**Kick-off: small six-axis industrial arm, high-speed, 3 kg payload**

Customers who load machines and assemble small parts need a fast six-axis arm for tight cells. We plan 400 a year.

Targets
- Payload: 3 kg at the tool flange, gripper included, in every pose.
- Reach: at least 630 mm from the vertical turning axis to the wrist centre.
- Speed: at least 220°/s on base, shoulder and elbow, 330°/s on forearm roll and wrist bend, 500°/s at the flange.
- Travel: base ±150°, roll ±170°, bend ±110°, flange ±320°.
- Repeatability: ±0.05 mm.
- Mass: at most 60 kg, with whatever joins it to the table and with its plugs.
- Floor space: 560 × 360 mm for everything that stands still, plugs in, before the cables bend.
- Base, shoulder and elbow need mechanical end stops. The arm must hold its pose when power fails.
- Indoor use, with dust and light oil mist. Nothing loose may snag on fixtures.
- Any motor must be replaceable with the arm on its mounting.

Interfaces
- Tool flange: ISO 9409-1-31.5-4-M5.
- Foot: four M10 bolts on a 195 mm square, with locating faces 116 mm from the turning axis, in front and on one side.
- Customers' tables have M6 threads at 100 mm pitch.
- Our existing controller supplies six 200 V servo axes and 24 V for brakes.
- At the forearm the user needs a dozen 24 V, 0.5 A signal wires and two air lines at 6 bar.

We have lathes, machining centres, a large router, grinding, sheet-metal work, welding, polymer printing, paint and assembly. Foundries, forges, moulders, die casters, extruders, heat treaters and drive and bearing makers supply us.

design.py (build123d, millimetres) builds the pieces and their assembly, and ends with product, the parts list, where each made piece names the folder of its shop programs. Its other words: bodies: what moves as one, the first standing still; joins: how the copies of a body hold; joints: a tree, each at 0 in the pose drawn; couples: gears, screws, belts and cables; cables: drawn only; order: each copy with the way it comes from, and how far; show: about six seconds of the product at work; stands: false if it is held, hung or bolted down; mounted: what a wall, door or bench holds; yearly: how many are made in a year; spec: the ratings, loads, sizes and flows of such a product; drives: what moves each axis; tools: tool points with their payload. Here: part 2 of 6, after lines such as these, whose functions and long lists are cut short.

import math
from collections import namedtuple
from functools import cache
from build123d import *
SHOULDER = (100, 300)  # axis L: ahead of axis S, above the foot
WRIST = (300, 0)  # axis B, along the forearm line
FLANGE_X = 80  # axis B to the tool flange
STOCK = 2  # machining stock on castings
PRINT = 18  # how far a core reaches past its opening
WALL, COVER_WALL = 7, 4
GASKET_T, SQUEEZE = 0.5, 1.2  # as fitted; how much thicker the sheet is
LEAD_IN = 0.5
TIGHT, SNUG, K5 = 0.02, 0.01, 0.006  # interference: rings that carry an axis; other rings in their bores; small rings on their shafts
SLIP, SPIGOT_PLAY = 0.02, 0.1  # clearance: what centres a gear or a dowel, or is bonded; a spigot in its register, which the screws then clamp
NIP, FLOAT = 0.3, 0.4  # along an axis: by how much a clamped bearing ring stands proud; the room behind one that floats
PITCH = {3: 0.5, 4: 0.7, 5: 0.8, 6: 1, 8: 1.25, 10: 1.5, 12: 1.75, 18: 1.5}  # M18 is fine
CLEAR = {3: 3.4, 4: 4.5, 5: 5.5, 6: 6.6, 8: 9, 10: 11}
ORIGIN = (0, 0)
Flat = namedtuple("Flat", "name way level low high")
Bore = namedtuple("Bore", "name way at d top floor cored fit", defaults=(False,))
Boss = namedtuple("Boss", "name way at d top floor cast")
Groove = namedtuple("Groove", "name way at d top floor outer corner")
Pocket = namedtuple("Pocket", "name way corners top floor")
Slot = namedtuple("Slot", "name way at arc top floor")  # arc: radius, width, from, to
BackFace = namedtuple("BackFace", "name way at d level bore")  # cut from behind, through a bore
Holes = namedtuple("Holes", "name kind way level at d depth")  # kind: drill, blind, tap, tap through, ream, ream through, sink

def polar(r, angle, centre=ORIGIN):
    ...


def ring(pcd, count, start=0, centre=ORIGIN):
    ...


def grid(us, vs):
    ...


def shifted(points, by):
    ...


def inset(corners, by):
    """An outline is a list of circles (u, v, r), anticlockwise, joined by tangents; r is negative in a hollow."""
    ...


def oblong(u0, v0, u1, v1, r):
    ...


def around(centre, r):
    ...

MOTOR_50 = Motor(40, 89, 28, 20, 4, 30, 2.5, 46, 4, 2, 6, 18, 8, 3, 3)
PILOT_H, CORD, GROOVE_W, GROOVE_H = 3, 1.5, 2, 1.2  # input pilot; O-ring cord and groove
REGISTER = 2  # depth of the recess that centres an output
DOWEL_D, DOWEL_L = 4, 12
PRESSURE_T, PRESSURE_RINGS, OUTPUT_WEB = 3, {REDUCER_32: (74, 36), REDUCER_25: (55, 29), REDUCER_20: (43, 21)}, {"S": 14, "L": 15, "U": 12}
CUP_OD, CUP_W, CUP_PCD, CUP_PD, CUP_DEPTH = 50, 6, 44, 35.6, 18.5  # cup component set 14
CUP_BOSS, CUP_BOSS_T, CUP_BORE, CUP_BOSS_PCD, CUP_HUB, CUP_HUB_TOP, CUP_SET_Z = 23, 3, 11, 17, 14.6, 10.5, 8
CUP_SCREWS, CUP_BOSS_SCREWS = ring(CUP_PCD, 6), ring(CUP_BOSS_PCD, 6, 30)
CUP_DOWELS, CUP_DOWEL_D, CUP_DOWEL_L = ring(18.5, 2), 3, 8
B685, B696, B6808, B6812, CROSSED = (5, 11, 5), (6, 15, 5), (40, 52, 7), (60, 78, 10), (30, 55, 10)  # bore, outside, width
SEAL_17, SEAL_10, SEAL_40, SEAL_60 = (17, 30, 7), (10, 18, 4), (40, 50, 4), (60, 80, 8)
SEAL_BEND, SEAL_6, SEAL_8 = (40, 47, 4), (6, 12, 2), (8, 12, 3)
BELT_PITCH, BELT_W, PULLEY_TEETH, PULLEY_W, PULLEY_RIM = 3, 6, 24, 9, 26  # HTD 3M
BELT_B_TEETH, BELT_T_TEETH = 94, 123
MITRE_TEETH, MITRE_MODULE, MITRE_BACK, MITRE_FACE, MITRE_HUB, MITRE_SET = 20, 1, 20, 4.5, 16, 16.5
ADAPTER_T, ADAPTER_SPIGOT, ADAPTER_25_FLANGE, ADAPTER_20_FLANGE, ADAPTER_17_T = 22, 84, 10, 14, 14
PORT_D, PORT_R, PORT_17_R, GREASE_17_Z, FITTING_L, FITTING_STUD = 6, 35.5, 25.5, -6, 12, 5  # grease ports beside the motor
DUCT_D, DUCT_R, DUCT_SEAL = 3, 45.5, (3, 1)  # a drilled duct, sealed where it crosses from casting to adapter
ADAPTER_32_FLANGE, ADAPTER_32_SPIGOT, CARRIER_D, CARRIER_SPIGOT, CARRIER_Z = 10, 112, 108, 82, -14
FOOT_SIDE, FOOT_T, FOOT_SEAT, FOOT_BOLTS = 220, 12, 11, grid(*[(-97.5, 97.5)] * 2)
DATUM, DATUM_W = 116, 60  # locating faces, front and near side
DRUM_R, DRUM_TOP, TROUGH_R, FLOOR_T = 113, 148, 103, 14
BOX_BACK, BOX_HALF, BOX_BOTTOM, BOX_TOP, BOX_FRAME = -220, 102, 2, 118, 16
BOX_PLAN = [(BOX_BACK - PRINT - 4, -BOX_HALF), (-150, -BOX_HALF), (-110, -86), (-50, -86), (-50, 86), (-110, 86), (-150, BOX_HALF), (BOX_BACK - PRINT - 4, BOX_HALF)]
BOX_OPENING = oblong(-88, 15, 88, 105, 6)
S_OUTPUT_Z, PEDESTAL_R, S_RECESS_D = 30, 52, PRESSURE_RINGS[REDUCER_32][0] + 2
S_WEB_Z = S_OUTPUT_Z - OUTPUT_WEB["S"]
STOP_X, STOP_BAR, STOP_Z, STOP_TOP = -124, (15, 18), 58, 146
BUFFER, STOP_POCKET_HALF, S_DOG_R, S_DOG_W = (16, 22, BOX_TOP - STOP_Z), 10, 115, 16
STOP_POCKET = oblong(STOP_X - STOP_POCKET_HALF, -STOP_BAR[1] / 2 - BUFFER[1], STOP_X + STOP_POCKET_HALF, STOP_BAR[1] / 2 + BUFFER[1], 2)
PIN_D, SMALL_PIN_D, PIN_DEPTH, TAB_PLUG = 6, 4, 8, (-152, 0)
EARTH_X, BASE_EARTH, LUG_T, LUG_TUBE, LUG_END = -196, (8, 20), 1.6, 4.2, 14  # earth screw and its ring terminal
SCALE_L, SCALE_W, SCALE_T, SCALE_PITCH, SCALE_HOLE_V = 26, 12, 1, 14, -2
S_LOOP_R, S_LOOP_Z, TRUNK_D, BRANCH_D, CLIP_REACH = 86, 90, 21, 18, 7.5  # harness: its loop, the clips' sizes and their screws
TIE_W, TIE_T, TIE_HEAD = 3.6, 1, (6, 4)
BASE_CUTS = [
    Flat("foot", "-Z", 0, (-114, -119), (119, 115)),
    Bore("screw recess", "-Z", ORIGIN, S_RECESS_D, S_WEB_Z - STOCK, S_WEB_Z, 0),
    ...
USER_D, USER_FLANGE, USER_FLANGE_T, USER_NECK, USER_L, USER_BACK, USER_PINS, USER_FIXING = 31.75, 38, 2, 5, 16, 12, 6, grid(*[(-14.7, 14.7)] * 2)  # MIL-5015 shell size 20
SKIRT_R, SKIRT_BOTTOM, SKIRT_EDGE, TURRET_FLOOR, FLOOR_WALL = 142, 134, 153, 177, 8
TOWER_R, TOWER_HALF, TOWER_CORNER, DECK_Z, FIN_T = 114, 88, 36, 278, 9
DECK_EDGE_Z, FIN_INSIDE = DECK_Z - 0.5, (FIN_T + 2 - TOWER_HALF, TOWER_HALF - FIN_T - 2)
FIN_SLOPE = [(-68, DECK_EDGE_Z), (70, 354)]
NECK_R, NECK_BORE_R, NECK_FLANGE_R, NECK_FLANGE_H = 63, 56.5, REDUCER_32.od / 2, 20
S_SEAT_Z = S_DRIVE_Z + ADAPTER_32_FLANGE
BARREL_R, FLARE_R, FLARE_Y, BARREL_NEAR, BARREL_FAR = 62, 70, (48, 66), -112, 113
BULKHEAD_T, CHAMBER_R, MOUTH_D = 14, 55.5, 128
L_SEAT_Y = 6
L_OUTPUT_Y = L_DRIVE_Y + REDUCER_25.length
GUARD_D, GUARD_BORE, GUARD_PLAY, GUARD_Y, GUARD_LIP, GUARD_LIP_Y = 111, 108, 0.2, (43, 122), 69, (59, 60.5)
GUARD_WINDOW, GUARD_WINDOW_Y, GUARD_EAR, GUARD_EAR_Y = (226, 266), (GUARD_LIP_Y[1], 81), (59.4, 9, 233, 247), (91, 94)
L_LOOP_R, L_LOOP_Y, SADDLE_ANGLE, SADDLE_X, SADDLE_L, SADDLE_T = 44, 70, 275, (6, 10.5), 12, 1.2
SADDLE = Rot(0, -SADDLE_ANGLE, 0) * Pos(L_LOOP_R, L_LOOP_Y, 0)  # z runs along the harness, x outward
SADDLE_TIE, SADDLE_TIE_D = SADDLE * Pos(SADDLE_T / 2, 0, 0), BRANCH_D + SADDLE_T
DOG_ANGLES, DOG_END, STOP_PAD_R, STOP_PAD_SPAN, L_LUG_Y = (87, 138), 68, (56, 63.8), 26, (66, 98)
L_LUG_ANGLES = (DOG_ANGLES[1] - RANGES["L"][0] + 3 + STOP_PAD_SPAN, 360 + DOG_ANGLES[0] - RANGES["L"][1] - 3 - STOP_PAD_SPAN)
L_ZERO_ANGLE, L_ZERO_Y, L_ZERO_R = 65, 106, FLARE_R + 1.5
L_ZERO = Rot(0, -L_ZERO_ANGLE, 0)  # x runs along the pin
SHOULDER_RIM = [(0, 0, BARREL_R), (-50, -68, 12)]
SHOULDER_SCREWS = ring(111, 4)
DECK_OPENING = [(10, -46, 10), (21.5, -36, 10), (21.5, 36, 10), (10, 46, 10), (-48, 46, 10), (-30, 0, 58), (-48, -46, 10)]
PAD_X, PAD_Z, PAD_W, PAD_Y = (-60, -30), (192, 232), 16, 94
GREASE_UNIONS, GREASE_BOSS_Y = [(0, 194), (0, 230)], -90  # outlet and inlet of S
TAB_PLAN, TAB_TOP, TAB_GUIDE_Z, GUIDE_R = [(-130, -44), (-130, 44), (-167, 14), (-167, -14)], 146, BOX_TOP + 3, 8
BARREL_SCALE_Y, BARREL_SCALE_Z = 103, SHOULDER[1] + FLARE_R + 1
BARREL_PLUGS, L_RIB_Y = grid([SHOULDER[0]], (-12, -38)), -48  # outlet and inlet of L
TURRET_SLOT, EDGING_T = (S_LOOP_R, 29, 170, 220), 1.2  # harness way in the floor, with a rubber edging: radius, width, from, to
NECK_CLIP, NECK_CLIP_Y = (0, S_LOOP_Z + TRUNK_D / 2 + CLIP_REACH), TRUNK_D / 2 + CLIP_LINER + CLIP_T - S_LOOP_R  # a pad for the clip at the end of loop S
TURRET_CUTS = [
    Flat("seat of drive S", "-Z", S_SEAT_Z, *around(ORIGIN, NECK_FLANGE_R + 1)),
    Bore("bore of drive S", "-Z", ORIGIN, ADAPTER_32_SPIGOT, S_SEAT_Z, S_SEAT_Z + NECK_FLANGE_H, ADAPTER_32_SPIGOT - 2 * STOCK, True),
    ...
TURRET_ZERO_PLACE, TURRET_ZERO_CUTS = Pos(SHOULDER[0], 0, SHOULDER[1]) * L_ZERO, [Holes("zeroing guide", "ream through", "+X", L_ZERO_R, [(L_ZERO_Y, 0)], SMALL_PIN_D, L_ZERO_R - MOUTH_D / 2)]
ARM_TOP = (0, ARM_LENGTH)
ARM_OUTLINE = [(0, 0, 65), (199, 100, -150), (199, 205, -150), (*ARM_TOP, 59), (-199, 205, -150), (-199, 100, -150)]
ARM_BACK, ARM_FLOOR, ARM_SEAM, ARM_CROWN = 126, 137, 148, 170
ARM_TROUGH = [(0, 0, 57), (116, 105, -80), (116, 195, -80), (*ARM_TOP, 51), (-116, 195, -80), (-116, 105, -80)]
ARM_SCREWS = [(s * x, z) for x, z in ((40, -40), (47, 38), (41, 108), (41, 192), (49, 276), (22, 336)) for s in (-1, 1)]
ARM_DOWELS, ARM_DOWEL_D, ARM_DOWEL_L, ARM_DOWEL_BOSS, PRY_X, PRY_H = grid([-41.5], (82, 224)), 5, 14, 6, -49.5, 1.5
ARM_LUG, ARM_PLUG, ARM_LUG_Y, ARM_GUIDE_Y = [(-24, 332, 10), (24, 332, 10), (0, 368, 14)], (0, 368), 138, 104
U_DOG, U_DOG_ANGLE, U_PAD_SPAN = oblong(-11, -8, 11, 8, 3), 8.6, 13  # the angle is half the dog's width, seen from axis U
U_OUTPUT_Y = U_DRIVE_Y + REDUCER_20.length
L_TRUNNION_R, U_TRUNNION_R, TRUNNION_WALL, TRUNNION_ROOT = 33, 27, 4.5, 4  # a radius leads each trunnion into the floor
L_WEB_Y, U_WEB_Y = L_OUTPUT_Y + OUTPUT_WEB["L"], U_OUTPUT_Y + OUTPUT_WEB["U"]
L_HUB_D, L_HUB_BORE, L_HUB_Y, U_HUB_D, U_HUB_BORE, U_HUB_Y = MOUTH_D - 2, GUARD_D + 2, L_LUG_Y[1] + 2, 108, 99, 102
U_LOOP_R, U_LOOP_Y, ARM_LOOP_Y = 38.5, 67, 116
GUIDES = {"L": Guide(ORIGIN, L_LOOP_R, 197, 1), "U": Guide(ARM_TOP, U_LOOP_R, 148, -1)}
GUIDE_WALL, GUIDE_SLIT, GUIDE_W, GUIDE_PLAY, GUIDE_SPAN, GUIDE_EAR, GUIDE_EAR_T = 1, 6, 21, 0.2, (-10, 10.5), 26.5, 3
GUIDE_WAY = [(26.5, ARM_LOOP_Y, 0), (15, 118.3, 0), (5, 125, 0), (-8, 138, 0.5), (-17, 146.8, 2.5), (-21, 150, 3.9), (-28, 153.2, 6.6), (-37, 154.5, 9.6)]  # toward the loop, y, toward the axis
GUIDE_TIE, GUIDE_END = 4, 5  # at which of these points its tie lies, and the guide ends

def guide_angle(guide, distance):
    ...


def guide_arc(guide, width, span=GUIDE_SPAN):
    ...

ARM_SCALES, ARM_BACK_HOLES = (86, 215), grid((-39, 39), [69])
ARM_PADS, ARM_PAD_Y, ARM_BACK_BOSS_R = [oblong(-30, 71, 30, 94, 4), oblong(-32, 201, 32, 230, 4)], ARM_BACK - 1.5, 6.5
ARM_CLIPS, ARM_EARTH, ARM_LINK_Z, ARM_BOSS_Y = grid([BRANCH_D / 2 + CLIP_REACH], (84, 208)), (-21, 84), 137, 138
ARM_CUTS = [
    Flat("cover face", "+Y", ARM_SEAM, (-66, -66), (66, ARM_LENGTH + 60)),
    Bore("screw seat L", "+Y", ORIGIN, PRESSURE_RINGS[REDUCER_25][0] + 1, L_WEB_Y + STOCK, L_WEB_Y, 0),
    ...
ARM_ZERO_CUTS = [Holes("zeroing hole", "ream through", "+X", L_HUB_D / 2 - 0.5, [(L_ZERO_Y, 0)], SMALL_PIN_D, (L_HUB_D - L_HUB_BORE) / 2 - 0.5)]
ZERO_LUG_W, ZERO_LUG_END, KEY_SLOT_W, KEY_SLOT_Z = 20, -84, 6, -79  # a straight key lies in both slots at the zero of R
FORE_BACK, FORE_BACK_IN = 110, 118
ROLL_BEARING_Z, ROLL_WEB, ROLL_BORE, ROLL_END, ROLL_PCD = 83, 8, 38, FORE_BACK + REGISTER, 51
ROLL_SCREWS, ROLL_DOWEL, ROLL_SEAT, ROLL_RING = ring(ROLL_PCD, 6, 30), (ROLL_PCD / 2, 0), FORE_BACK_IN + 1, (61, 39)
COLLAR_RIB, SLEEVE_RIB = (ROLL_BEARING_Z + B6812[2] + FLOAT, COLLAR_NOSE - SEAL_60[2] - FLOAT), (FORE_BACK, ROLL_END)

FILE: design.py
# The forearm traps the sleeve by its rib; a slit rubber bush in the sleeve grips the harness
SLEEVE_Z, SLEEVE_BORE, BUSH_Z, BUSH_T, BUSH_HOLE = (84, ROLL_SEAT + PRESSURE_T + 0.5), 33, 86, 8, 14
CABLE_SLEEVE = ([(ROLL_BORE - 0.2, SLEEVE_Z[0], SLEEVE_RIB[0]), (41.7, SLEEVE_RIB[0], ROLL_END - 0.2), (ROLL_BORE - 0.2, ROLL_END - 0.2, SLEEVE_Z[1])], [(30, SLEEVE_Z[0], BUSH_Z), (SLEEVE_BORE, BUSH_Z, SLEEVE_Z[1])])

# ================================================================ Forearm
FORE_HALF, FORE_NEAR, FORE_FAR, FORE_WALL = 47.5, -58, 50, 6
FORK_ROOT, FORK_NEAR, FORK_FAR, ROOT_HOLE = 225, -43, 36, 62
FORE_OUTLINE = [(FORE_BACK + 3, 3 - FORE_HALF, 3), (*WRIST, FORE_HALF), (FORE_BACK + 3, FORE_HALF - 3, 3)]
FORE_INSIDE = FORE_HALF - FORE_WALL
FORE_TRAY = [(FORE_BACK_IN + 5, 5 - FORE_INSIDE, 5), (*WRIST, FORE_INSIDE), (FORE_BACK_IN + 5, FORE_INSIDE - 5, 5)]
FORE_SCREWS, FORE_SCREW_SEAT = grid((115.5, 240), (-42, 42)) + [(WRIST[0] + 42.5, 0)], 4
FORE_PADS, FORE_PAD_TOP = (145, 187), 57
NEAR_LOW, NEAR_HIGH, FAR_LOW, FAR_HIGH, COVER_STEP = -67, -73, 61.5, 69, 238
BEND_SEAT_Y, BEND_BORE, BEND_SCREWS = -49, 64, ring(70, 6)
FAR_BEARING_Y, RETAINER_D, RETAINER_BORE, RETAINER_T, RETAINER_SCREWS = 37.5, 66, 49, 1.5, ring(59, 4, 45)
BEARING_SHIM_T = 0.5  # chosen at assembly, from 0.2 to 0.8, so that the two bearings of axis B have no end play
RETAINER_Y = FAR_BEARING_Y + B6808[2] + BEARING_SHIM_T
# B is zeroed at 120 degrees: there a pin passes through the near arm of the fork into the plugged hole in the wrist's lug
NOSE_LUG_PLUG, B_ZERO_ANGLE, B_GUIDE_Y = (57, 35.5), 120, -56
B_ZERO = polar(math.hypot(*NOSE_LUG_PLUG), math.degrees(math.atan2(*NOSE_LUG_PLUG[::-1])) + B_ZERO_ANGLE, WRIST)
MOTOR_DROP, MOTOR_B_Y, MOTOR_T_Y, BELT_OFFSET, LEDGE_T = -14, -45, 38, 14, 10
MOTOR_PLATE_T, MOTOR_PLATE_SCREWS, MOTOR_SLIDE = 4, grid((-12, 12), [36]), 4


def belt_centres(teeth):
    return (teeth - PULLEY_TEETH) * BELT_PITCH / 2


MOTOR_B_AT, MOTOR_T_AT = [(WRIST[0] - math.sqrt(belt_centres(n) ** 2 - MOTOR_DROP ** 2), MOTOR_DROP) for n in (BELT_B_TEETH, BELT_T_TEETH)]
FORE_SCALE_X = 116
FORE_CUTS = [
    Flat("roll face", "-X", FORE_BACK, (FORE_NEAR - 3, ZERO_LUG_END - 4), (FORE_FAR + 3, FORE_HALF + 1)),
    Bore("roll register", "-X", ORIGIN, SEAL_60[0], FORE_BACK, ROLL_END, ROLL_BORE - 2 * STOCK, True),
    Bore("harness way", "-X", ORIGIN, ROLL_BORE + 0.4, ROLL_END, ROLL_SEAT + STOCK + 1, ROLL_BORE - 2 * STOCK),
    BackFace("seat of the pressure ring", "-X", ORIGIN, ROLL_RING[0] + 4, ROLL_SEAT, ROLL_BORE),
    Holes("roll screws", "drill", "-X", ROLL_END, ROLL_SCREWS, CLEAR[5], ROLL_SEAT - ROLL_END),
    Holes("roll dowel", "ream through", "-X", ROLL_END, [ROLL_DOWEL], DOWEL_D + SLIP, ROLL_SEAT - ROLL_END),
    Pocket("key slot", "-X", [(0, z, KEY_SLOT_W / 2) for z in (ZERO_LUG_END - 7, KEY_SLOT_Z)], FORE_BACK, 125),
    Flat("near cover face", "-Y", FORE_NEAR, (FORE_BACK - 3, -FORE_HALF - 1), (WRIST[0] + FORE_HALF + 1, FORE_HALF + 1)),
    Bore("seat of the bend housing", "-Y", WRIST, 77, FORE_NEAR, BEND_SEAT_Y, BEND_BORE - 2 * STOCK),
    Bore("bore of the bend housing", "-Y", WRIST, BEND_BORE, BEND_SEAT_Y, FORK_NEAR + 1, BEND_BORE - 2 * STOCK, True),
    Pocket("seat of motor B", "-Y", shifted(oblong(-26, 20, 25, 48, 6), MOTOR_B_AT), BEND_SEAT_Y - STOCK, MOTOR_B_Y),
    Holes("near cover screws", "tap", "-Y", FORE_NEAR, FORE_SCREWS, 4, 8.6),
    Holes("bend housing screws", "tap through", "-Y", BEND_SEAT_Y, shifted(BEND_SCREWS, WRIST), 3, FORK_NEAR - BEND_SEAT_Y),
    Holes("screws of motor B", "tap through", "-Y", MOTOR_B_Y, shifted(MOTOR_PLATE_SCREWS, MOTOR_B_AT), 4, LEDGE_T),
    Holes("zeroing guide", "ream through", "-Y", B_GUIDE_Y, [B_ZERO], SMALL_PIN_D, FORK_NEAR - B_GUIDE_Y),
    Flat("far cover face", "+Y", FORE_FAR, (FORE_BACK - 3, -FORE_HALF - 1), (WRIST[0] + FORE_HALF + 1, FORE_HALF + 1)),
    Bore("seat of the retainer", "+Y", WRIST, RETAINER_D + 2, RETAINER_Y + STOCK, RETAINER_Y, 44),
    Bore("far bearing seat", "+Y", WRIST, B6808[1], RETAINER_Y, FAR_BEARING_Y - FLOAT, 44, True),
    Bore("far bearing shoulder", "+Y", WRIST, RETAINER_BORE, FAR_BEARING_Y - FLOAT, FORK_FAR - 1, 44),
    Holes("retainer screws", "tap", "+Y", RETAINER_Y, shifted(RETAINER_SCREWS, WRIST), 3, 5.4),
    Pocket("seat of motor T", "+Y", shifted(oblong(-26, 20, 26, 48, 6), MOTOR_T_AT), MOTOR_T_Y + STOCK, MOTOR_T_Y),
    Holes("far cover screws", "tap", "+Y", FORE_FAR, FORE_SCREWS, 4, 8.6),
    Holes("screws of motor T", "tap through", "+Y", MOTOR_T_Y, shifted(MOTOR_PLATE_SCREWS, MOTOR_T_AT), 4, LEDGE_T),
    Holes("fixing pads", "tap", "+Z", FORE_PAD_TOP, grid(FORE_PADS, (-18, 18)), 4, 8),
    Holes("scale plate", "tap", "+Z", FORE_HALF, grid([FORE_SCALE_X], (-SCALE_PITCH / 2, SCALE_PITCH / 2)), 3, 4.8),
]
USER_SEAT = NEAR_HIGH - GASKET_T  # the user plate lies on a gasket
USER_PLATE_T, USER_PLATE = 3, [(113, -27, 2), (131, -42, 2), (175, -42, 2), (175, 42, 2), (131, 42, 2), (113, 27, 2)]
USER_SCREWS, USER_SOCKET, USER_UNIONS = [(117, 0), (171, -37), (171, 37)], (148, -14), [(135, 20), (160, 20)]
USER_WINDOW, AIR_ELBOW_TURNS = [(133, -29, 7), (163, -29, 7), (160, 20, 11), (135, 20, 11)], (100, 50)
USER_PLATE_CUTS = [Holes("socket screws", "tap through", "+Z", USER_PLATE_T, shifted(USER_FIXING, USER_SOCKET), 3, USER_PLATE_T)]
MOTOR_PLATE = oblong(-20.5, -22, 20.5, 44, 4)
MOTOR_PLATE_CUTS = [Holes("motor screws", "tap through", "+Z", MOTOR_PLATE_T, ring(MOTOR_50.pcd, 4, 45), 4, MOTOR_PLATE_T)]

# ================================================================ Wrist
WRIST_NEAR, WRIST_FAR, WRIST_FRONT, WRIST_R, NOSE_R = -41, 34, 46, 44, 31
B_SEAT_Y, T_SEAT_X = -36, 37  # seats of the two circular splines
B_WEB_Y = B_SEAT_Y + CUP_DEPTH
LOBE, LOBE_R, NOSE_FILLET = 24.5, 7, 4
WRIST_SCREWS = grid(*[(-LOBE, LOBE)] * 2)
NOSE_LUG_TOP, TWIST_FRONT, CAP_FRONT, CAP_SCREW_SEAT = 43, 66, 74, 69.5
TWIST_SPIGOT, MITRE_SPIGOT, MITRE_SCREWS, MITRE_SINK = 56, 24, ring(31, 4, 45), 4.5
B_SEAL_Y, TAIL_DROP = WRIST_NEAR + B6812[2] + 0.6, 0.3  # the tail bearing lies below the heads of the flexspline's screws
TAIL_SEAT = B685[2] - CUP_BOSS_T + TAIL_DROP
# Grease goes in beside each cup and comes out behind the mitre gears; holes in the web of B and in the input cap of T lead it past the shielded bearings
B_INLET_X, B_INLET_Y, OUTLET_X, OUTLET_Y, T_INLET_X, CUP_ROOM_D = -38, -21.5, -26, 8, 51, 41
B_BYPASS, B_BYPASS_D, B_BYPASS_L, T_BYPASS = grid([17.5], (-5, 5)), 4, 9, ring(31, 6, 30)
WRIST_CUTS = [
    Flat("near face", "-Y", WRIST_NEAR, *around(ORIGIN, WRIST_R + 3)),
    Bore("bend bearing seat", "-Y", ORIGIN, B6812[1] - TIGHT, WRIST_NEAR, WRIST_NEAR + B6812[2], 35, True),
    Bore("relief", "-Y", ORIGIN, 73, WRIST_NEAR + B6812[2], B_SEAL_Y, 35),
    Bore("seal seat", "-Y", ORIGIN, SEAL_BEND[1], B_SEAL_Y, B_SEAL_Y + SEAL_BEND[2], 35, True),
    Bore("room for the cup", "-Y", ORIGIN, CUP_ROOM_D, B_SEAL_Y + SEAL_BEND[2], B_WEB_Y, 0),
    Bore("tail bearing seat", "-Y", ORIGIN, B685[1] - SNUG, B_WEB_Y, B_WEB_Y + TAIL_SEAT, 0, True),
    Holes("bearing relief", "drill", "-Y", B_WEB_Y + TAIL_SEAT, [ORIGIN], 8.5, 4),
    Holes("flexspline screws", "tap through", "-Y", B_WEB_Y, CUP_BOSS_SCREWS, 4, 6),
    Holes("flexspline dowels", "ream through", "-Y", B_WEB_Y, CUP_DOWELS, CUP_DOWEL_D, 6),
    Holes("grease bypass", "blind", "-Y", B_WEB_Y, B_BYPASS, B_BYPASS_D, B_BYPASS_L),
    Holes("grease inlet", "tap through", "-X", B_INLET_X, [(B_INLET_Y, 0)], PORT_D, -B_INLET_X - CUP_ROOM_D / 2),
    Holes("grease outlet", "tap through", "-X", OUTLET_X, [(OUTLET_Y, 0)], PORT_D, -OUTLET_X - MITRE_SPIGOT / 2),
    Flat("far face", "+Y", WRIST_FAR, *around(ORIGIN, NOSE_R)),
    Bore("gear room", "+Y", ORIGIN, MITRE_SPIGOT, WRIST_FAR, B_WEB_Y + 6, 0, True),
    Holes("mitre housing screws", "tap", "+Y", WRIST_FAR, MITRE_SCREWS, 3, 6.5),
    Flat("front face", "+X", WRIST_FRONT, (WRIST_NEAR - 3, -NOSE_R - 3), (WRIST_FAR + 3, WRIST_R + 1)),
    Bore("twist register", "+X", ORIGIN, TWIST_SPIGOT, WRIST_FRONT, 28.5, 0, True),
    Bore("room for the screws", "+X", ORIGIN, 51, 28.5, 24.5, 0),
    Bore("room for the input cap", "+X", ORIGIN, 27.5, 24.5, 20, 0),
    Bore("room for the gear", "+X", ORIGIN, 22.5, 20, 2, 0),
    Holes("wrist screws", "tap", "+X", WRIST_FRONT, WRIST_SCREWS, 4, 8),
]
# Pieces round a cup set: z = 0 is the circular spline's seat, the input lies toward +z
# Each small bearing is tight on one ring only, and that ring is pressed on the bench. The spigots of the wrist's housings go in with flange sealant, which has no join here
INPUT_CAP_FLANGE, INPUT_BEARING_Z, PULLEY_Z = CUP_W + 3, CUP_HUB_TOP, 18.5
INPUT_BEARING_END = INPUT_BEARING_Z + B696[2]
B_INPUT_SEAL_Z = INPUT_BEARING_END + 0.5


def input_cap_rows(end, mouth):
    return ([(CUP_OD - SLIP, CUP_W, INPUT_CAP_FLANGE), (26, INPUT_CAP_FLANGE, end)],
            [(37, CUP_W, CUP_W + 1), (18, CUP_W + 1, INPUT_BEARING_Z - 0.3), (B696[1] + SLIP, INPUT_BEARING_Z - 0.3, INPUT_BEARING_END), (mouth, INPUT_BEARING_END, end)])


INPUT_CAP, B_INPUT_CAP = input_cap_rows(INPUT_BEARING_END + 1, 12.5), input_cap_rows(B_INPUT_SEAL_Z + SEAL_6[2], SEAL_6[1])
B_INPUT_CAP_CUTS = [Holes("screws", "drill", "-Z", CUP_W, CUP_SCREWS, CLEAR[3], INPUT_CAP_FLANGE - CUP_W)]
INPUT_CAP_CUTS = [*B_INPUT_CAP_CUTS, Holes("grease bypass", "drill", "-Z", CUP_W + 1, T_BYPASS, CLEAR[3], INPUT_CAP_FLANGE - CUP_W - 1)]
BOSS_Z = CUP_BOSS_T - CUP_DEPTH
TAIL_Z = BOSS_Z - TAIL_DROP
# The seals' lands are hardened. That of the input shaft lies below the bearing's seat, so that the bearing passes over it.
INPUT_SHAFT = ([(B685[0] - SNUG, TAIL_Z - B685[2], TAIL_Z), (8, TAIL_Z, 0), (B696[0] + K5, 0, INPUT_BEARING_END), (SEAL_6[0] - SLIP, INPUT_BEARING_END, PULLEY_Z + PULLEY_W)], [])
INPUT_SHAFT_FLATS = [(CUP_SET_Z - 2, CUP_SET_Z + 2), (PULLEY_Z, PULLEY_Z + PULLEY_W + 1)]
BEND_BEARING_Z, BEND_NOSE_Z = (B_SEAT_Y - WRIST_NEAR - B6812[2], B_SEAT_Y - WRIST_NEAR), -10
BEND_FLANGE_Z = (B_SEAT_Y - BEND_SEAT_Y, B_SEAT_Y - BEND_SEAT_Y + 4)
BEND_HOUSING = ([(SEAL_BEND[0], BEND_NOSE_Z, BEND_BEARING_Z[0]), (B6812[0] - SNUG, *BEND_BEARING_Z), (BEND_BORE - SPIGOT_PLAY, BEND_BEARING_Z[1], BEND_FLANGE_Z[0]), (76, *BEND_FLANGE_Z)],
                [(37, BEND_NOSE_Z, 0), (CUP_OD, 0, INPUT_CAP_FLANGE), (52, INPUT_CAP_FLANGE, BEND_FLANGE_Z[1])])
BEND_HOUSING_CUTS = [Holes("fork screws", "drill", "+Z", BEND_FLANGE_Z[1], BEND_SCREWS, CLEAR[3], 4), Holes("spline screws", "tap through", "+Z", 0, CUP_SCREWS, 3, 5)]
# Pieces on axis B's far side: z is the wrist's y
SHIM_T, T_SHIM_T, MITRE_FACE_Z, MITRE_END_Z = 0.5, 1.5, 45, 47
MITRE_BEARINGS_Z = (MITRE_BACK + SHIM_T, MITRE_END_Z - B696[2])
MITRE_SHOULDER = (MITRE_BEARINGS_Z[0] + B696[2], MITRE_BEARINGS_Z[1])
MITRE_SEAL_Z, MITRE_FLOAT_Z = MITRE_SHOULDER[0] + 0.5 + SEAL_8[2], MITRE_SHOULDER[1] - 0.1
MITRE_HOUSING = ([(MITRE_SPIGOT - SPIGOT_PLAY / 2, MITRE_BEARINGS_Z[0], WRIST_FAR), (43.5, WRIST_FAR, FAR_BEARING_Y), (B6808[0] + TIGHT, FAR_BEARING_Y, MITRE_FACE_Z), (22, MITRE_FACE_Z, MITRE_END_Z)],
                 [(B696[1] + SLIP, MITRE_BEARINGS_Z[0], MITRE_SHOULDER[0]), (SEAL_8[1], MITRE_SHOULDER[0], MITRE_SEAL_Z), (10.5, MITRE_SEAL_Z, MITRE_FLOAT_Z), (B696[1] + SLIP, MITRE_FLOAT_Z, MITRE_END_Z)])
MITRE_HOUSING_CUTS = [Holes("screws", "drill", "+Z", MITRE_FACE_Z, MITRE_SCREWS, CLEAR[3], MITRE_FACE_Z - WRIST_FAR), Holes("screw heads", "sink", "+Z", MITRE_FACE_Z, MITRE_SCREWS, 6, MITRE_SINK)]
MITRE_SHAFT = ([(B696[0] + K5, 9, MITRE_SHOULDER[0]), (SEAL_8[0], *MITRE_SHOULDER), (B696[0] + K5, MITRE_SHOULDER[1], MOTOR_T_Y + BELT_OFFSET + PULLEY_W / 2)], [])
MITRE_SHAFT_FLATS = [(8, MITRE_BACK - 0.5), (MOTOR_T_Y + BELT_OFFSET - PULLEY_W / 2 + 0.5, MOTOR_T_Y + BELT_OFFSET + PULLEY_W / 2 + 1)]
# Pieces on axis T: z is the wrist's x.
T_CUP_END = T_SEAT_X + CUP_DEPTH
T_BEARING_Z = T_CUP_END + 2
T_BEARING_END = T_BEARING_Z + CROSSED[2]
TWIST_BACK, CAP_BACK = T_SEAT_X - CUP_W - 2, TWIST_FRONT + NIP

TWIST_CUTS = [
    Boss("spigot", "-Z", ORIGIN, TWIST_SPIGOT - SPIGOT_PLAY, TWIST_BACK, WRIST_FRONT, 116),
    Bore("circular spline seat", "-Z", ORIGIN, CUP_OD, TWIST_BACK, T_SEAT_X, 0, True),
    Holes("spline screws", "tap", "-Z", T_SEAT_X, CUP_SCREWS, 3, 6),
    Bore("bearing seat", "+Z", ORIGIN, CROSSED[1], TWIST_FRONT, T_BEARING_Z, 0, True),
    Bore("seat of the O-ring", "+Z", ORIGIN, CROSSED[1] + 2 * GROOVE_W, TWIST_FRONT, CAP_BACK - GROOVE_H, CROSSED[1] - 1),
    Bore("relief", "+Z", ORIGIN, 47, T_BEARING_Z, T_BEARING_Z - 1, 0),
    Bore("room for the cup", "+Z", ORIGIN, 38, T_BEARING_Z - 1, TWIST_BACK - STOCK, 0, True),  # bored through with the bearing's seat; the circular spline's seat runs true to it
    Holes("wrist screws", "drill", "+Z", TWIST_FRONT, WRIST_SCREWS, CLEAR[4], TWIST_FRONT - WRIST_FRONT),
    Holes("zeroing plug", "tap", "-X", -LOBE - LOBE_R, [NOSE_LUG_PLUG[::-1]], 6, 6.5),
    Holes("zeroing hole", "ream through", "-X", -LOBE - LOBE_R, [NOSE_LUG_PLUG[::-1]], SMALL_PIN_D, 19.5),
    Holes("grease inlet", "tap through", "-Y", -NOSE_R - 0.5, [(0, T_INLET_X)], PORT_D, 12.5),
]
WRIST_CAP_CUTS = [
    Bore("seal seat", "+Z", ORIGIN, SEAL_40[1], CAP_FRONT, CAP_FRONT - SEAL_40[2], 0, True),
    Bore("clearance", "+Z", ORIGIN, 46, CAP_FRONT - SEAL_40[2], CAP_BACK - 1, 0),
    Holes("screws", "drill", "+Z", CAP_FRONT, WRIST_SCREWS, CLEAR[4], CAP_FRONT - CAP_BACK),
    Holes("screw heads", "sink", "+Z", CAP_FRONT, WRIST_SCREWS, 8, CAP_FRONT - CAP_SCREW_SEAT),
    Holes("zeroing hole", "ream", "+Z", CAP_FRONT, [polar(28.2, 270)], 3, 4),  # in line with the tool dowel at the zero of T
    Bore("bearing register", "-Z", ORIGIN, CROSSED[1] + SPIGOT_PLAY, CAP_BACK, T_BEARING_END, 46),
]
# The hub seats on the flange, under its screws, and is faced to suit the bearing's inner ring, which it so holds without play. Two dowels clock cup, hub and flange
HUB_T, FLANGE_DOWEL_L = 4, 12
FLANGE_BACK = T_CUP_END + HUB_T
OUTPUT_HUB = ([(36, T_CUP_END, T_BEARING_Z), (CROSSED[0] - SLIP, T_BEARING_Z, FLANGE_BACK)], [(B685[1] - SNUG, T_CUP_END, T_CUP_END + TAIL_SEAT), (8.5, T_CUP_END + TAIL_SEAT, FLANGE_BACK)])
OUTPUT_HUB_CUTS = [Holes("screws", "drill", "+Z", FLANGE_BACK, CUP_BOSS_SCREWS, CLEAR[4], HUB_T), Holes("dowels", "ream through", "+Z", FLANGE_BACK, CUP_DOWELS, CUP_DOWEL_D + SLIP, HUB_T)]
# ISO 9409-1-31.5-4-M5
TOOL_FLANGE = ([(CROSSED[0] + SNUG, FLANGE_BACK, T_BEARING_END), (40, T_BEARING_END, FLANGE_X)], [(0, FLANGE_BACK, FLANGE_X - 6), (20, FLANGE_X - 6, FLANGE_X)])
TOOL_FLANGE_CUTS = [Holes("tool screws", "tap", "+Z", FLANGE_X, ring(31.5, 4, 45), 5, 9), Holes("tool dowel", "ream", "+Z", FLANGE_X, ring(31.5, 1, 270), 5, 7),
                    Holes("flexspline screws", "tap", "-Z", FLANGE_BACK, CUP_BOSS_SCREWS, 4, 6.5), Holes("flexspline dowels", "ream", "-Z", FLANGE_BACK, CUP_DOWELS, CUP_DOWEL_D, FLANGE_DOWEL_L / 2)]


# ================================================================ Sketches and features
UNIT = {"X": Vector(1, 0, 0), "Y": Vector(0, 1, 0), "Z": Vector(0, 0, 1)}
CUT = Mode.SUBTRACT


def sense(way):
    return 1 if way[0] == "+" else -1


def plane(axis, level):
    return {"X": Plane.YZ.offset(level), "Y": Plane.XZ.offset(-level), "Z": Plane.XY.offset(level)}[axis]


def spot(axis, level, at):
    return plane(axis, level).from_local_coords((at[0], at[1], 0))


def facing(way, level, at=ORIGIN, turn=0):
    """The place on a face, with z along the way that the face looks."""
    return Plane(spot(way[1], level, at), plane(way[1], 0).x_dir, UNIT[way[1]] * sense(way)).location * Rot(0, 0, turn)


def outline(corners):
    if len(corners) == 1:
        return Face(Wire.make_circle(corners[0][2], Plane((*corners[0][:2], 0))))
    normals = []
    for (u0, v0, r0), (u1, v1, r1) in zip(corners, corners[1:] + corners[:1]):
        normals.append(math.degrees(math.atan2(v1 - v0, u1 - u0) - math.acos((r0 - r1) / math.hypot(u1 - u0, v1 - v0))))
    edges = []
    for k, (u, v, r) in enumerate(corners):
        come, go, after = normals[k - 1], normals[k], corners[(k + 1) % len(corners)]
        sweep = (go - come) % 360 if r > 0 else -((come - go) % 360)
        edges.append(Edge.make_three_point_arc(*[polar(r, a, (u, v)) for a in (come, come + sweep / 2, go)]))
        edges.append(Edge.make_line(polar(r, go, (u, v)), polar(after[2], go, after)))
    return Face(Wire(edges))


def disc(r, at=ORIGIN):
    return outline([(*at, r)])


def polygon(points, radii=None):
    """radii: {corner number: radius}"""
    with BuildSketch() as sketch:
        with BuildLine():
            Polyline(*points, close=True)
        make_face()
        for k, r in (radii or {}).items():
            fillet(sketch.vertices().sort_by_distance((*points[k], 0))[0], r)
    return sketch.face()


def kidney(slot, centre=ORIGIN):
    radius, width, start, end = slot
    with BuildSketch() as sketch:
        SlotArc(Edge.make_three_point_arc(*[polar(radius, a, centre) for a in (start, (start + end) / 2, end)]), width)
    return sketch.face()


def sector(radii, angles, centre=ORIGIN):
    with BuildSketch() as sketch:
        add(disc(radii[1], centre))
        add(disc(radii[0], centre), mode=CUT)
        add(polygon([centre, *[polar(2 * radii[1], a, centre) for a in sorted(angles)]]), mode=Mode.INTERSECT)
        fillet(sketch.vertices(), 1)
    return sketch.face()


def prism(face, axis, start, end, mode=Mode.ADD, draft=0):
    """Extrudes a sketch along an axis from one level to another; with draft it narrows on the way."""
    placed, way = plane(axis, start) * face, UNIT[axis] * math.copysign(1, end - start)
    return extrude(placed if placed.normal_at().dot(way) > 0 else -placed, amount=abs(end - start), taper=draft, mode=mode)


def taper(first, last, axis, start, end, mode=Mode.ADD):
    return loft([plane(axis, start) * outline(first), plane(axis, end) * outline(last)], ruled=True, mode=mode)


def spun(points, radii=None, place=Location(), mode=Mode.ADD):
    """Revolves a half section of (radius, z) about the z of a place."""
    return revolve(place * Plane.XZ.location * polygon(points, radii), axis=Axis(place.position, Plane(place).z_dir), mode=mode)


def edges_at(shape, axis, level):
    return shape.edges().filter_by(lambda e: all(abs((e @ t).dot(UNIT[axis]) - level) < 0.01 for t in (0, 0.4, 1)))


def contour(rows, outside):
    """(diameter, z) along one side of a turned piece, with a chamfer on each corner that stands out."""
    points, sign = [], 1 if outside else -1
    for k, (d, z0, z1) in enumerate(rows):
        ends = []
        for j, z, inward in ((k - 1, z0, 1), (k + 1, z1, -1)):
            step = sign * (d - rows[j][0]) / 2 if 0 <= j < len(rows) else 2
            c = round(min(LEAD_IN, step / 2, (z1 - z0) / 4, d / 25), 1)
            ends.append([(d - 2 * sign * c, z), (d, z + inward * c)] if c > 0 else [(d, z)])
        points += ends[0] + ends[1][::-1]
    return points


def turned(rows):
    outside, inside = rows
    bore = contour(inside or [(0, outside[0][1], outside[-1][2])], False)
    if len(solid := [k for k, (d, z) in enumerate(bore) if d == 0]) > 1:
        bore = bore[:solid[0] + 1] + bore[solid[-1]:]
    spun([(d / 2, z) for d, z in contour(outside, True) + bore[::-1]])


def drill_depth(holes):
    """How deep a blind hole has its full diameter."""
    return holes.depth + {"tap": 2 * PITCH.get(holes.d, 0), "ream": 1}.get(holes.kind, 0)


def drill_size(holes):
    return round(round(holes.d, 1) - (PITCH[holes.d] if "tap" in holes.kind else 0.2 * ("ream" in holes.kind)), 2)


def cutters(f):
    """What one machined feature takes away."""
    axis, s = f.way[1], sense(f.way)
    if isinstance(f, Flat):
        return [prism(polygon([f.low, (f.high[0], f.low[1]), f.high, (f.low[0], f.high[1])]), axis, f.level, f.level + s * (STOCK + 1), Mode.PRIVATE)]
    if isinstance(f, Pocket):
        return [prism(outline(f.corners), axis, f.floor, f.top + s, Mode.PRIVATE)]
    if isinstance(f, Slot):
        return [prism(kidney(f.arc, f.at), axis, f.floor, f.top + s, Mode.PRIVATE)]
    if isinstance(f, BackFace):
        return [prism(disc(f.d / 2, f.at), axis, f.level, f.level - s * (STOCK + 1), Mode.PRIVATE)]
    r = f.d / 2
    if isinstance(f, Holes):
        core, deep, past = drill_size(f) / 2, drill_depth(f), f.depth + (f.kind != "sink")
        end = [(r, -f.depth), (core, -f.depth), (core, -deep), (0, -deep - 0.6 * core)] if f.kind in ("tap", "ream") else [(r, -deep), (0, -deep - 0.6 * r)] if f.kind == "blind" else [(r, -past), (0, -past)]
        bit = spun([(0, 0.3), (r, 0.3), *end], mode=Mode.PRIVATE)
        return [facing(f.way, f.level, p) * bit for p in f.at]
    deep, corners = abs(f.top - f.floor), None
    if isinstance(f, Boss):
        section = [(r - LEAD_IN - 1, 1), (r, -LEAD_IN), (r, -deep), (f.cast / 2, -deep), (f.cast / 2, 1)]
    elif isinstance(f, Groove):
        section, corners = [(r, 0.3), (r, -deep), (f.outer / 2, -deep), (f.outer / 2, 0.3)], {1: f.corner, 2: f.corner}
    else:
        section = [(0, -deep), (r, -deep), *([(r, -LEAD_IN), (r + LEAD_IN, 0), (r + LEAD_IN, 0.3)] if f.fit else [(r, 0.3)]), (0, 0.3)]
    return [spun(section, corners, facing(f.way, f.top, f.at), Mode.PRIVATE)]


def machine(features, place=Location()):
    """Cuts faces, bores and pockets, then holes, into the part that is being built."""
    for holes in (False, True):
        if tools := [place * tool for f in features if isinstance(f, Holes) == holes for tool in cutters(f)]:
            add(tools, mode=CUT)


# ================================================================ Base
def connector_box(keep):
    """The box, or the print of its core, which carries on beyond the panel face."""
    with BuildPart() as box:
        prism(polygon(BOX_PLAN, {1: 30, 2: 20, 5: 20, 6: 30}), "Z", BOX_BOTTOM, BOX_TOP, draft=1)
        fillet(edges_at(box, "Z", BOX_TOP).filter_by(lambda e: BOX_BACK + 5 < e.center().X < -60), 4)
        split(bisect_by=plane("X", BOX_BACK - STOCK), keep=keep)
    return box.part


@cache
def base_skin():
    half, box, heel = FOOT_SIDE / 2, connector_box(Keep.TOP), (DRUM_R - 0.4, FOOT_T - 0.1)
    with BuildPart() as blend:  # where the drum meets the foot
        spun([(0, FOOT_T - 1), (DRUM_R + 6, FOOT_T - 1), (DRUM_R + 6, heel[1]), heel, (heel[0], FOOT_T + 6), (0, FOOT_T + 6)], {3: 4})
        prism(outline(oblong(0.3 - half, 0.3 - half, half - 0.3, half - 0.3, 10)), "Z", BOX_BOTTOM, FOOT_T + 7, Mode.INTERSECT, draft=2)
    with BuildPart() as skin:
        prism(disc(DRUM_R), "Z", BOX_BOTTOM, DRUM_TOP, draft=1)
        add(box)
        fillet(skin.edges(Select.NEW).filter_by(lambda e: e.center().Z > FOOT_T and abs(e.center().Y) > 60), 3)
        for plan in (oblong(-half, -half, half, half, 10), oblong(half - 8, -DATUM_W / 2, DATUM + STOCK, DATUM_W / 2, 2), oblong(-DATUM_W / 2, -DATUM - STOCK, DATUM_W / 2, 8 - half, 2)):
            prism(outline(plan), "Z", BOX_BOTTOM, FOOT_T, draft=2)
            prism(outline(plan), "Z", BOX_BOTTOM, -STOCK, draft=2)
        prism(disc(DRUM_R), "Z", BOX_BOTTOM, -STOCK, draft=2)
        add(blend.part)
    return skin.part


@cache
def base_room():
    """The trough in which the harness loops, the connector box, the pocket of the stop bar, and the recess under the pedestal."""
    top, recess = S_OUTPUT_Z + REGISTER + STOCK, S_RECESS_D / 2 + 1.5
    plan = [(max(x, BOX_BACK + BOX_FRAME), y - math.copysign(WALL + 2, y)) for x, y in BOX_PLAN]
    with BuildPart() as box:
        prism(polygon(plan, {0: 5, 1: 24, 2: 26, 5: 26, 6: 24, 7: 5}), "Z", BOX_BOTTOM + WALL, BOX_TOP - WALL)
        prism(disc(TROUGH_R - 5), "Z", 0, DRUM_TOP, CUT)
        prism(disc(TROUGH_R + 3), "Z", 0, FLOOR_T, CUT)
        prism(outline(inset(STOP_POCKET, -WALL)), "Z", STOP_Z - WALL, BOX_TOP, CUT)
        prism(outline([(*TAB_PLUG, GUIDE_R), (STOP_X, 0, GUIDE_R)]), "Z", BOX_TOP - PIN_DEPTH - 6, BOX_TOP, CUT)
    with BuildPart() as room:
        spun([(0, top), (PEDESTAL_R, top), (PEDESTAL_R + 1, FLOOR_T), (TROUGH_R + 1, FLOOR_T), (TROUGH_R, DRUM_TOP), (TROUGH_R - 1, DRUM_TOP + PRINT), (0, DRUM_TOP + PRINT)], {2: 5, 3: 6})
        add(box.part)
        prism(outline(BOX_OPENING), "X", BOX_BACK - PRINT, BOX_BACK + BOX_FRAME + 6)
        prism(outline(STOP_POCKET), "Z", STOP_Z, BOX_TOP)
        prism(outline(STOP_POCKET), "Z", BOX_TOP, BOX_TOP + PRINT, draft=3)
        prism(outline([(BASE_EARTH[0], BOX_BOTTOM + WALL, 5), (*BASE_EARTH, 5)]), "X", EARTH_X, EARTH_X + 14, CUT)
        spun([(0, -PRINT), (recess - 0.5, -PRINT), (recess + 1, 0), (recess, S_WEB_Z - STOCK), (0, S_WEB_Z - STOCK)])
    return room.part


def make_base():
    with BuildPart() as base:
        add(base_skin())
        add(base_room(), mode=CUT)
        machine(BASE_CUTS)
    return base.part


# ================================================================ Turret
def tower_plan(less):
    with BuildSketch() as plan:
        Circle(TOWER_R - less)
        Rectangle(3 * TOWER_R, 2 * (TOWER_HALF - less), mode=Mode.INTERSECT)
        fillet(plan.vertices().filter_by(lambda v: abs(v.Y) > 1), TOWER_CORNER - less)
    return plan.face()


def duct_rib(centre, angle):
    """Inside a barrel, for the grease duct and its fitting."""
    return outline([(*polar(DUCT_R - 1, angle, centre), 6.5), (*polar(CHAMBER_R + 2, angle, centre), 7.5)])


@cache
def shoulder_barrel(less=0):
    near, far, r, flare = BARREL_NEAR - STOCK, BARREL_FAR + STOCK, BARREL_R - less, FLARE_R - less
    with BuildPart() as barrel:
        spun([(0, FLARE_Y[0] - 10), (r, FLARE_Y[0] - 10), (r, FLARE_Y[0]), (flare, FLARE_Y[1]), (flare, far), (0, far)], {2: 14, 3: 14}, facing("+Y", 0, SHOULDER))
        prism(disc(r, SHOULDER), "Y", -60, FLARE_Y[0] - 10)
        prism(outline(shifted(inset(SHOULDER_RIM, less), SHOULDER)), "Y", near, -60)
    return barrel.part


@cache
def turret_skin():
    under, between_fins = TURRET_FLOOR - FLOOR_WALL, [(-90, DECK_Z), (SHOULDER[0], DECK_Z), (SHOULDER[0], 370), (-90, 370)]
    hem, flange_top = SKIRT_R - WALL, S_SEAT_Z + NECK_FLANGE_H
    with BuildPart() as tower:
        prism(tower_plan(0), "Z", SKIRT_EDGE + 6, FIN_SLOPE[1][1], draft=1)
        prism(polygon([(-130, DECK_EDGE_Z), *FIN_SLOPE, (70, 370), (-130, 370)], {1: 40}), "Y", -100, 100, CUT)
        top = tower.faces().filter_by(lambda f: f.normal_at().Z > 0.5 and f.center().X < FIN_SLOPE[1][0])
        sides = tower.faces().filter_by(lambda f: 0 < f.normal_at().Z < 0.1)
        fillet([e for e in top.edges() if e in sides.edges()], 5)
        prism(polygon(between_fins), "Y", *FIN_INSIDE, CUT)
        prism(polygon([(55, SHOULDER[1]), (130, SHOULDER[1]), (130, 370), (55, 370)]), "Y", -100, 100, CUT)
        prism(disc(TOWER_R - 12), "Z", SKIRT_EDGE, under - 7, CUT)
    with BuildPart() as blend:  # where the barrel meets the tower
        prism(tower_plan(0.2), "Z", SKIRT_EDGE + 6, 390, draft=1)
        add(shoulder_barrel(0.2))
        fillet(blend.edges(Select.NEW), 6)
        prism(polygon([(15, 205), (140, 205), (140, SHOULDER[1] - 1), (54, SHOULDER[1] - 1), (54, 340), (15, 318)]), "Y", -100, 100, Mode.INTERSECT)
        prism(polygon(shifted(between_fins, (5, -1))), "Y", FIN_INSIDE[0] - 1, FIN_INSIDE[1] + 1, CUT)
    with BuildPart() as skin:
        spun([(0, TURRET_FLOOR), (TOWER_HALF - 2, TURRET_FLOOR), (SKIRT_R, SKIRT_EDGE), (SKIRT_R, SKIRT_BOTTOM), (0, SKIRT_BOTTOM)], {2: 9})
        add(tower.part)
        fillet(skin.edges(Select.NEW), 14)
        add(shoulder_barrel())
        add(blend.part)
        spun([(NECK_R, SKIRT_BOTTOM - 1), (hem, SKIRT_BOTTOM - 1), (hem, SKIRT_EDGE - 5.5), (TOWER_HALF - 2, under), (NECK_R, under)], {2: 4, 4: 5}, mode=CUT)
        spun([(0, S_SEAT_Z - STOCK), (NECK_FLANGE_R, S_SEAT_Z - STOCK), (NECK_FLANGE_R, flange_top), (NECK_R, flange_top + WALL), (NECK_R, SKIRT_BOTTOM), (0, SKIRT_BOTTOM)])
        prism(polygon([(S_DOG_R, SKIRT_BOTTOM), (hem + 1, SKIRT_BOTTOM), (hem + 1, SKIRT_EDGE - 4), (S_DOG_R, SKIRT_EDGE + 6)]), "Y", -S_DOG_W / 2, S_DOG_W / 2)  # stop dog
        prism(outline(shifted(oblong(-8, -8, 8, 8, 2), NECK_CLIP)), "Y", 2 - NECK_FLANGE_R, NECK_CLIP_Y, draft=5)
        prism(polygon([(1 - hem, -40), (1 - hem, 40), *TAB_PLAN[2:]], {2: 2, 3: 2}), "Z", SKIRT_BOTTOM, TAB_TOP)
        prism(disc(GUIDE_R, TAB_PLUG), "Z", SKIRT_BOTTOM, TAB_GUIDE_Z, draft=3)
        spun([(0, FLARE_R - 3), (6.5, FLARE_R - 3), (6, L_ZERO_R), (0, L_ZERO_R)], place=TURRET_ZERO_PLACE * facing("+X", 0, (L_ZERO_Y, 0)))
        for x, side in grid(PAD_X, (-1, 1)):
            prism(outline([(x, z, PAD_W / 2 + 1) for z in PAD_Z]), "Y", side * (TOWER_HALF - 6), side * PAD_Y, draft=5)
        for at in GREASE_UNIONS:
            prism(disc(13, at), "Y", 4 - TOWER_HALF, GREASE_BOSS_Y, draft=10)
        prism(outline(oblong(SHOULDER[0] - 14, BARREL_SCALE_Y - 6, SHOULDER[0] + 14, BARREL_FAR - 1, 2)), "Z", BARREL_SCALE_Z - 5, BARREL_SCALE_Z)
    return skin.part


@cache
def turret_room():
    """Neck and tower for motor S; the barrel for motor L, and beyond its bulkhead the reducer and the harness loop."""
    cored, mouth, axis = ADAPTER_SPIGOT / 2 - STOCK, MOUTH_D / 2, facing("+Y", 0, SHOULDER)
    chamber, neck, flange_top = GUARD_BORE / 2, ADAPTER_32_SPIGOT / 2 - STOCK, S_SEAT_Z + NECK_FLANGE_H
    with BuildPart() as tower:
        prism(tower_plan(WALL + 0.5), "Z", TURRET_FLOOR, DECK_Z - 10, draft=1)
        fillet(edges_at(tower, "Z", TURRET_FLOOR), 4)
        add(shoulder_barrel(), mode=CUT)
    with BuildPart() as barrel:
        prism(outline(shifted(inset(SHOULDER_RIM, WALL - 0.5), SHOULDER)), "Y", BARREL_NEAR - PRINT, -66)
        for at in shifted(SHOULDER_SCREWS, SHOULDER):
            prism(disc(6.5, at), "Y", BARREL_NEAR - STOCK, BARREL_NEAR + 16, CUT)
        spun([(0, -66), (CHAMBER_R, -66), (CHAMBER_R, L_SEAT_Y - BULKHEAD_T), (cored, L_SEAT_Y - BULKHEAD_T), (cored, L_SEAT_Y + STOCK), (chamber, L_SEAT_Y + STOCK), (chamber, FLARE_Y[0] - 4),
              (mouth + 0.5, FLARE_Y[1]), (mouth + 0.5, L_LUG_Y[1] + 1.5), (mouth - 1.5, L_LUG_Y[1] + 3), (mouth - 1.5, BARREL_FAR + PRINT), (0, BARREL_FAR + PRINT)], {2: 3}, axis)
        prism(sector((chamber + 0.3, FLARE_R), L_LUG_ANGLES, SHOULDER), "Y", FLARE_Y[0] - 4, L_LUG_Y[1], CUT)  # stop lug
        prism(duct_rib(SHOULDER, 90), "Y", L_RIB_Y, L_SEAT_Y - BULKHEAD_T + 1, CUT)
    with BuildPart() as room:
        add(tower.part)
        add(barrel.part)
        spun([(0, S_SEAT_Z - PRINT), (neck, S_SEAT_Z - PRINT), (neck, flange_top - 3), (NECK_BORE_R, flange_top - 0.5), (NECK_BORE_R, TURRET_FLOOR + 1), (0, TURRET_FLOOR + 1)])
        prism(outline(DECK_OPENING), "Z", DECK_Z - 11, DECK_Z + PRINT)
        prism(kidney(TURRET_SLOT), "Z", SKIRT_EDGE + 2, TURRET_FLOOR + 5)
        prism(outline([(36, 222, 15), (84, 254, 14)]), "Y", GUARD_WINDOW_Y[0] - 6, GUARD_WINDOW_Y[1] - 2)  # harness way into the shoulder
        prism(outline([(36, 222, 8), (58, 222, 8), (58, 272, 8), (36, 262, 8)]), "Y", -78, -54)  # way for the leads of motor L
    return room.part


def make_turret():
    with BuildPart() as turret:
        add(turret_skin())
        add(turret_room(), mode=CUT)
        machine(TURRET_CUTS)
        machine(TURRET_ZERO_CUTS, TURRET_ZERO_PLACE)
    return turret.part


def make_harness_guard():
    (ear_r, ear_w, *ear_angles), reach, tie_way = GUARD_EAR, SADDLE_TIE_D / 2 + 2 * TIE_T, TIE_W + 1
    with BuildPart() as saddle:
        prism(outline(oblong(SADDLE_X[0], GUARD_LIP_Y[0] - L_LOOP_Y + 0.5, SADDLE_X[1], BRANCH_D / 2, 0.5)), "Z", -SADDLE_L / 2, SADDLE_L / 2)
        Hole(BRANCH_D / 2)
        with Locations((SADDLE_T / 2, 0, -tie_way / 2)):
            add(plain_ring(SADDLE_TIE_D, 2 * SADDLE_TIE_D, tie_way), mode=CUT)
    with BuildPart() as guard:
        prism(disc(GUARD_D / 2), "Y", *GUARD_Y)
        prism(disc(GUARD_BORE / 2), "Y", GUARD_Y[0], GUARD_LIP_Y[0], CUT)
        prism(disc(GUARD_BORE / 2), "Y", GUARD_LIP_Y[1], GUARD_Y[1], CUT)
        prism(disc(GUARD_LIP / 2), "Y", *GUARD_LIP_Y, CUT)
        with BuildPart(mode=CUT):
            prism(sector((GUARD_BORE / 2 - 6, GUARD_D / 2 + 6), GUARD_WINDOW), "Y", *GUARD_WINDOW_Y)
        with Locations(SADDLE * Pos(5, 0, 0)):  # the tie passes through lip and wall, behind the saddle
            Box(2 * reach - 2, 2 * reach, tie_way, mode=CUT)
        add(SADDLE * saddle.part)
        with BuildPart():
            prism(sector((GUARD_BORE / 2 + 0.5, ear_r), ear_angles), "Y", *GUARD_EAR_Y)
            prism(kidney((ear_r, ear_w - 0.6, *ear_angles)), "Y", *GUARD_EAR_Y)
            for angle in ear_angles:
                prism(disc(CLEAR[4] / 2, polar(ear_r, angle)), "Y", *GUARD_EAR_Y, CUT)
    return guard.part


# ================================================================ Lower arm
@cache
def lower_arm_skin():
    floor, stock = ARM_BACK - STOCK, 1.5
    lean = lambda y: (floor - y) * math.tan(math.radians(1.2))
    with BuildPart() as beside_dog:  # the drum of axis L goes on only as the stop dog
        prism(disc(L_HUB_D / 2 + 1), "Y", L_HUB_Y, DOG_END - 1)
        prism(disc(L_LOOP_R), "Y", L_HUB_Y, DOG_END - 1, CUT)
        prism(sector((L_LOOP_R, L_HUB_D / 2 + 6), DOG_ANGLES), "Y", L_HUB_Y, DOG_END - 1, CUT, draft=1.2)
    with BuildPart() as skin:
        prism(outline(ARM_OUTLINE), "Y", ARM_SEAM + STOCK, ARM_BACK, draft=1.5)
        fillet(edges_at(skin, "Y", ARM_BACK), 1.5)
        prism(outline(ARM_LUG), "Y", ARM_LUG_Y, ARM_BACK, draft=3)
        prism(outline(shifted(U_DOG, ARM_PLUG)), "Y", ARM_BACK, ARM_GUIDE_Y, draft=3)
        for corners in ARM_PADS + [[(*at, ARM_BACK_BOSS_R)] for at in ARM_BACK_HOLES]:
            prism(outline(corners), "Y", ARM_BACK, ARM_PAD_Y, draft=10)
        for at, d, bore, end, trunnion, output in ((ORIGIN, L_HUB_D, L_HUB_BORE, DOG_END, L_TRUNNION_R, L_OUTPUT_Y), (ARM_TOP, U_HUB_D, U_HUB_BORE, U_HUB_Y, U_TRUNNION_R, U_OUTPUT_Y)):
            r, inner, tip = d / 2 - 0.2, bore / 2 - stock, output - REGISTER - STOCK
            spun([(0, tip), (trunnion + stock, tip), (trunnion + stock + lean(tip), floor), (inner - lean(end), floor), (inner, end), (r - lean(end - 4), end), (r, floor + 4), (0, floor + 4)], {2: 3, 3: 2}, facing("+Y", 0, at))
        add(beside_dog.part, mode=CUT)
    return skin.part


@cache
def lower_arm_room():
    with BuildPart() as room:
        prism(outline(ARM_TROUGH), "Y", ARM_SEAM + STOCK, ARM_FLOOR, draft=1.5)
        fillet(edges_at(room, "Y", ARM_FLOOR), 3)
        for at in ARM_SCREWS + ARM_BACK_HOLES + ARM_DOWELS:
            prism(disc(ARM_DOWEL_BOSS if at in ARM_DOWELS else 6.5, at), "Y", ARM_FLOOR - 1, ARM_SEAM + STOCK, CUT)
        for z in (ARM_CLIPS[0][1], ARM_LINK_Z, ARM_CLIPS[1][1]):  # cross ribs, which carry the harness clips and the connectors
            prism(outline(oblong(-45, z - 9, 45, z + 9, 5)), "Y", ARM_FLOOR - 1, ARM_BOSS_Y, CUT, draft=3)
        for at, trunnion, floor in ((ORIGIN, L_TRUNNION_R, L_WEB_Y), (ARM_TOP, U_TRUNNION_R, U_WEB_Y)):
            r = trunnion - TRUNNION_WALL
            spun([(0, floor + STOCK), (r, floor + STOCK), (r + 0.8, ARM_FLOOR + 1), (0, ARM_FLOOR + 1)], place=facing("+Y", 0, at))
    return room.part


def make_lower_arm():
    with BuildPart() as arm:
        add(lower_arm_skin())
        add(lower_arm_room(), mode=CUT)
        machine(ARM_CUTS)
        machine(ARM_ZERO_CUTS, L_ZERO)
    return arm.part


def heading(before, at, after):
    come, go = at - before, after - at
    return (come.normalized() * go.length + go.normalized() * come.length).normalized()


def guide_way(guide):
    """The harness's middle line, from the loop into the arm."""
    return [spot("Y", y, polar(guide.r - inward, guide_angle(guide, distance), guide.centre)) for distance, y, inward in GUIDE_WAY]


def guide_planes(guide):
    """Square to that line, with y toward the cover."""
    points = guide_way(guide)[:GUIDE_END + 2]
    in_loop = spot("Y", ARM_LOOP_Y, polar(guide.r, guide_angle(guide, GUIDE_WAY[0][0] + 10), guide.centre))
    ways = [heading(*three) for three in zip([in_loop, *points], points, points[1:])]
    return [Plane(point, UNIT["Y"].cross(way), way) for point, way in zip(points, ways)]

def harness_guide(axis):
    guide, underside = GUIDES[axis], ARM_BACK + GUIDE_PLAY
    planes = guide_planes(guide)
    slit = polygon(grid([GUIDE_SLIT / 2], (-GUIDE_W, 0)) + grid([-GUIDE_SLIT / 2], (0, -GUIDE_W)))
    with BuildLine() as middle:
        Spline(*[p.origin for p in planes], tangents=[p.z_dir for p in planes])
    with BuildPart() as piece:
        sweep(planes[0] * disc(BRANCH_D / 2 + GUIDE_WALL), middle.line)
        split(bisect_by=plane("Y", ARM_FLOOR), keep=Keep.BOTTOM)
        prism(kidney(guide_arc(guide, GUIDE_W), guide.centre), "Y", underside, ARM_FLOOR)
        prism(kidney(guide_arc(guide, 2 * CLEAR[4], (GUIDE_SPAN[1] - 3, GUIDE_EAR)), guide.centre), "Y", ARM_FLOOR, ARM_FLOOR + GUIDE_EAR_T)
        sweep(planes[0] * disc(BRANCH_D / 2), middle.line, mode=CUT)
        loft([p * slit for p in planes], mode=CUT)
        prism(disc(CLEAR[4] / 2, polar(guide.r, guide_angle(guide, GUIDE_EAR), guide.centre)), "Y", ARM_FLOOR, ARM_FLOOR + GUIDE_EAR_T, CUT)
    return piece.part


def make_shoulder_guide():
    return harness_guide("L")


def make_elbow_guide():
    return harness_guide("U")


def link_plan(link, grow=0):
    return oblong(-link.w / 2 - grow, -link.h / 2 - grow, link.w / 2 + grow, link.h / 2 + grow, 1)
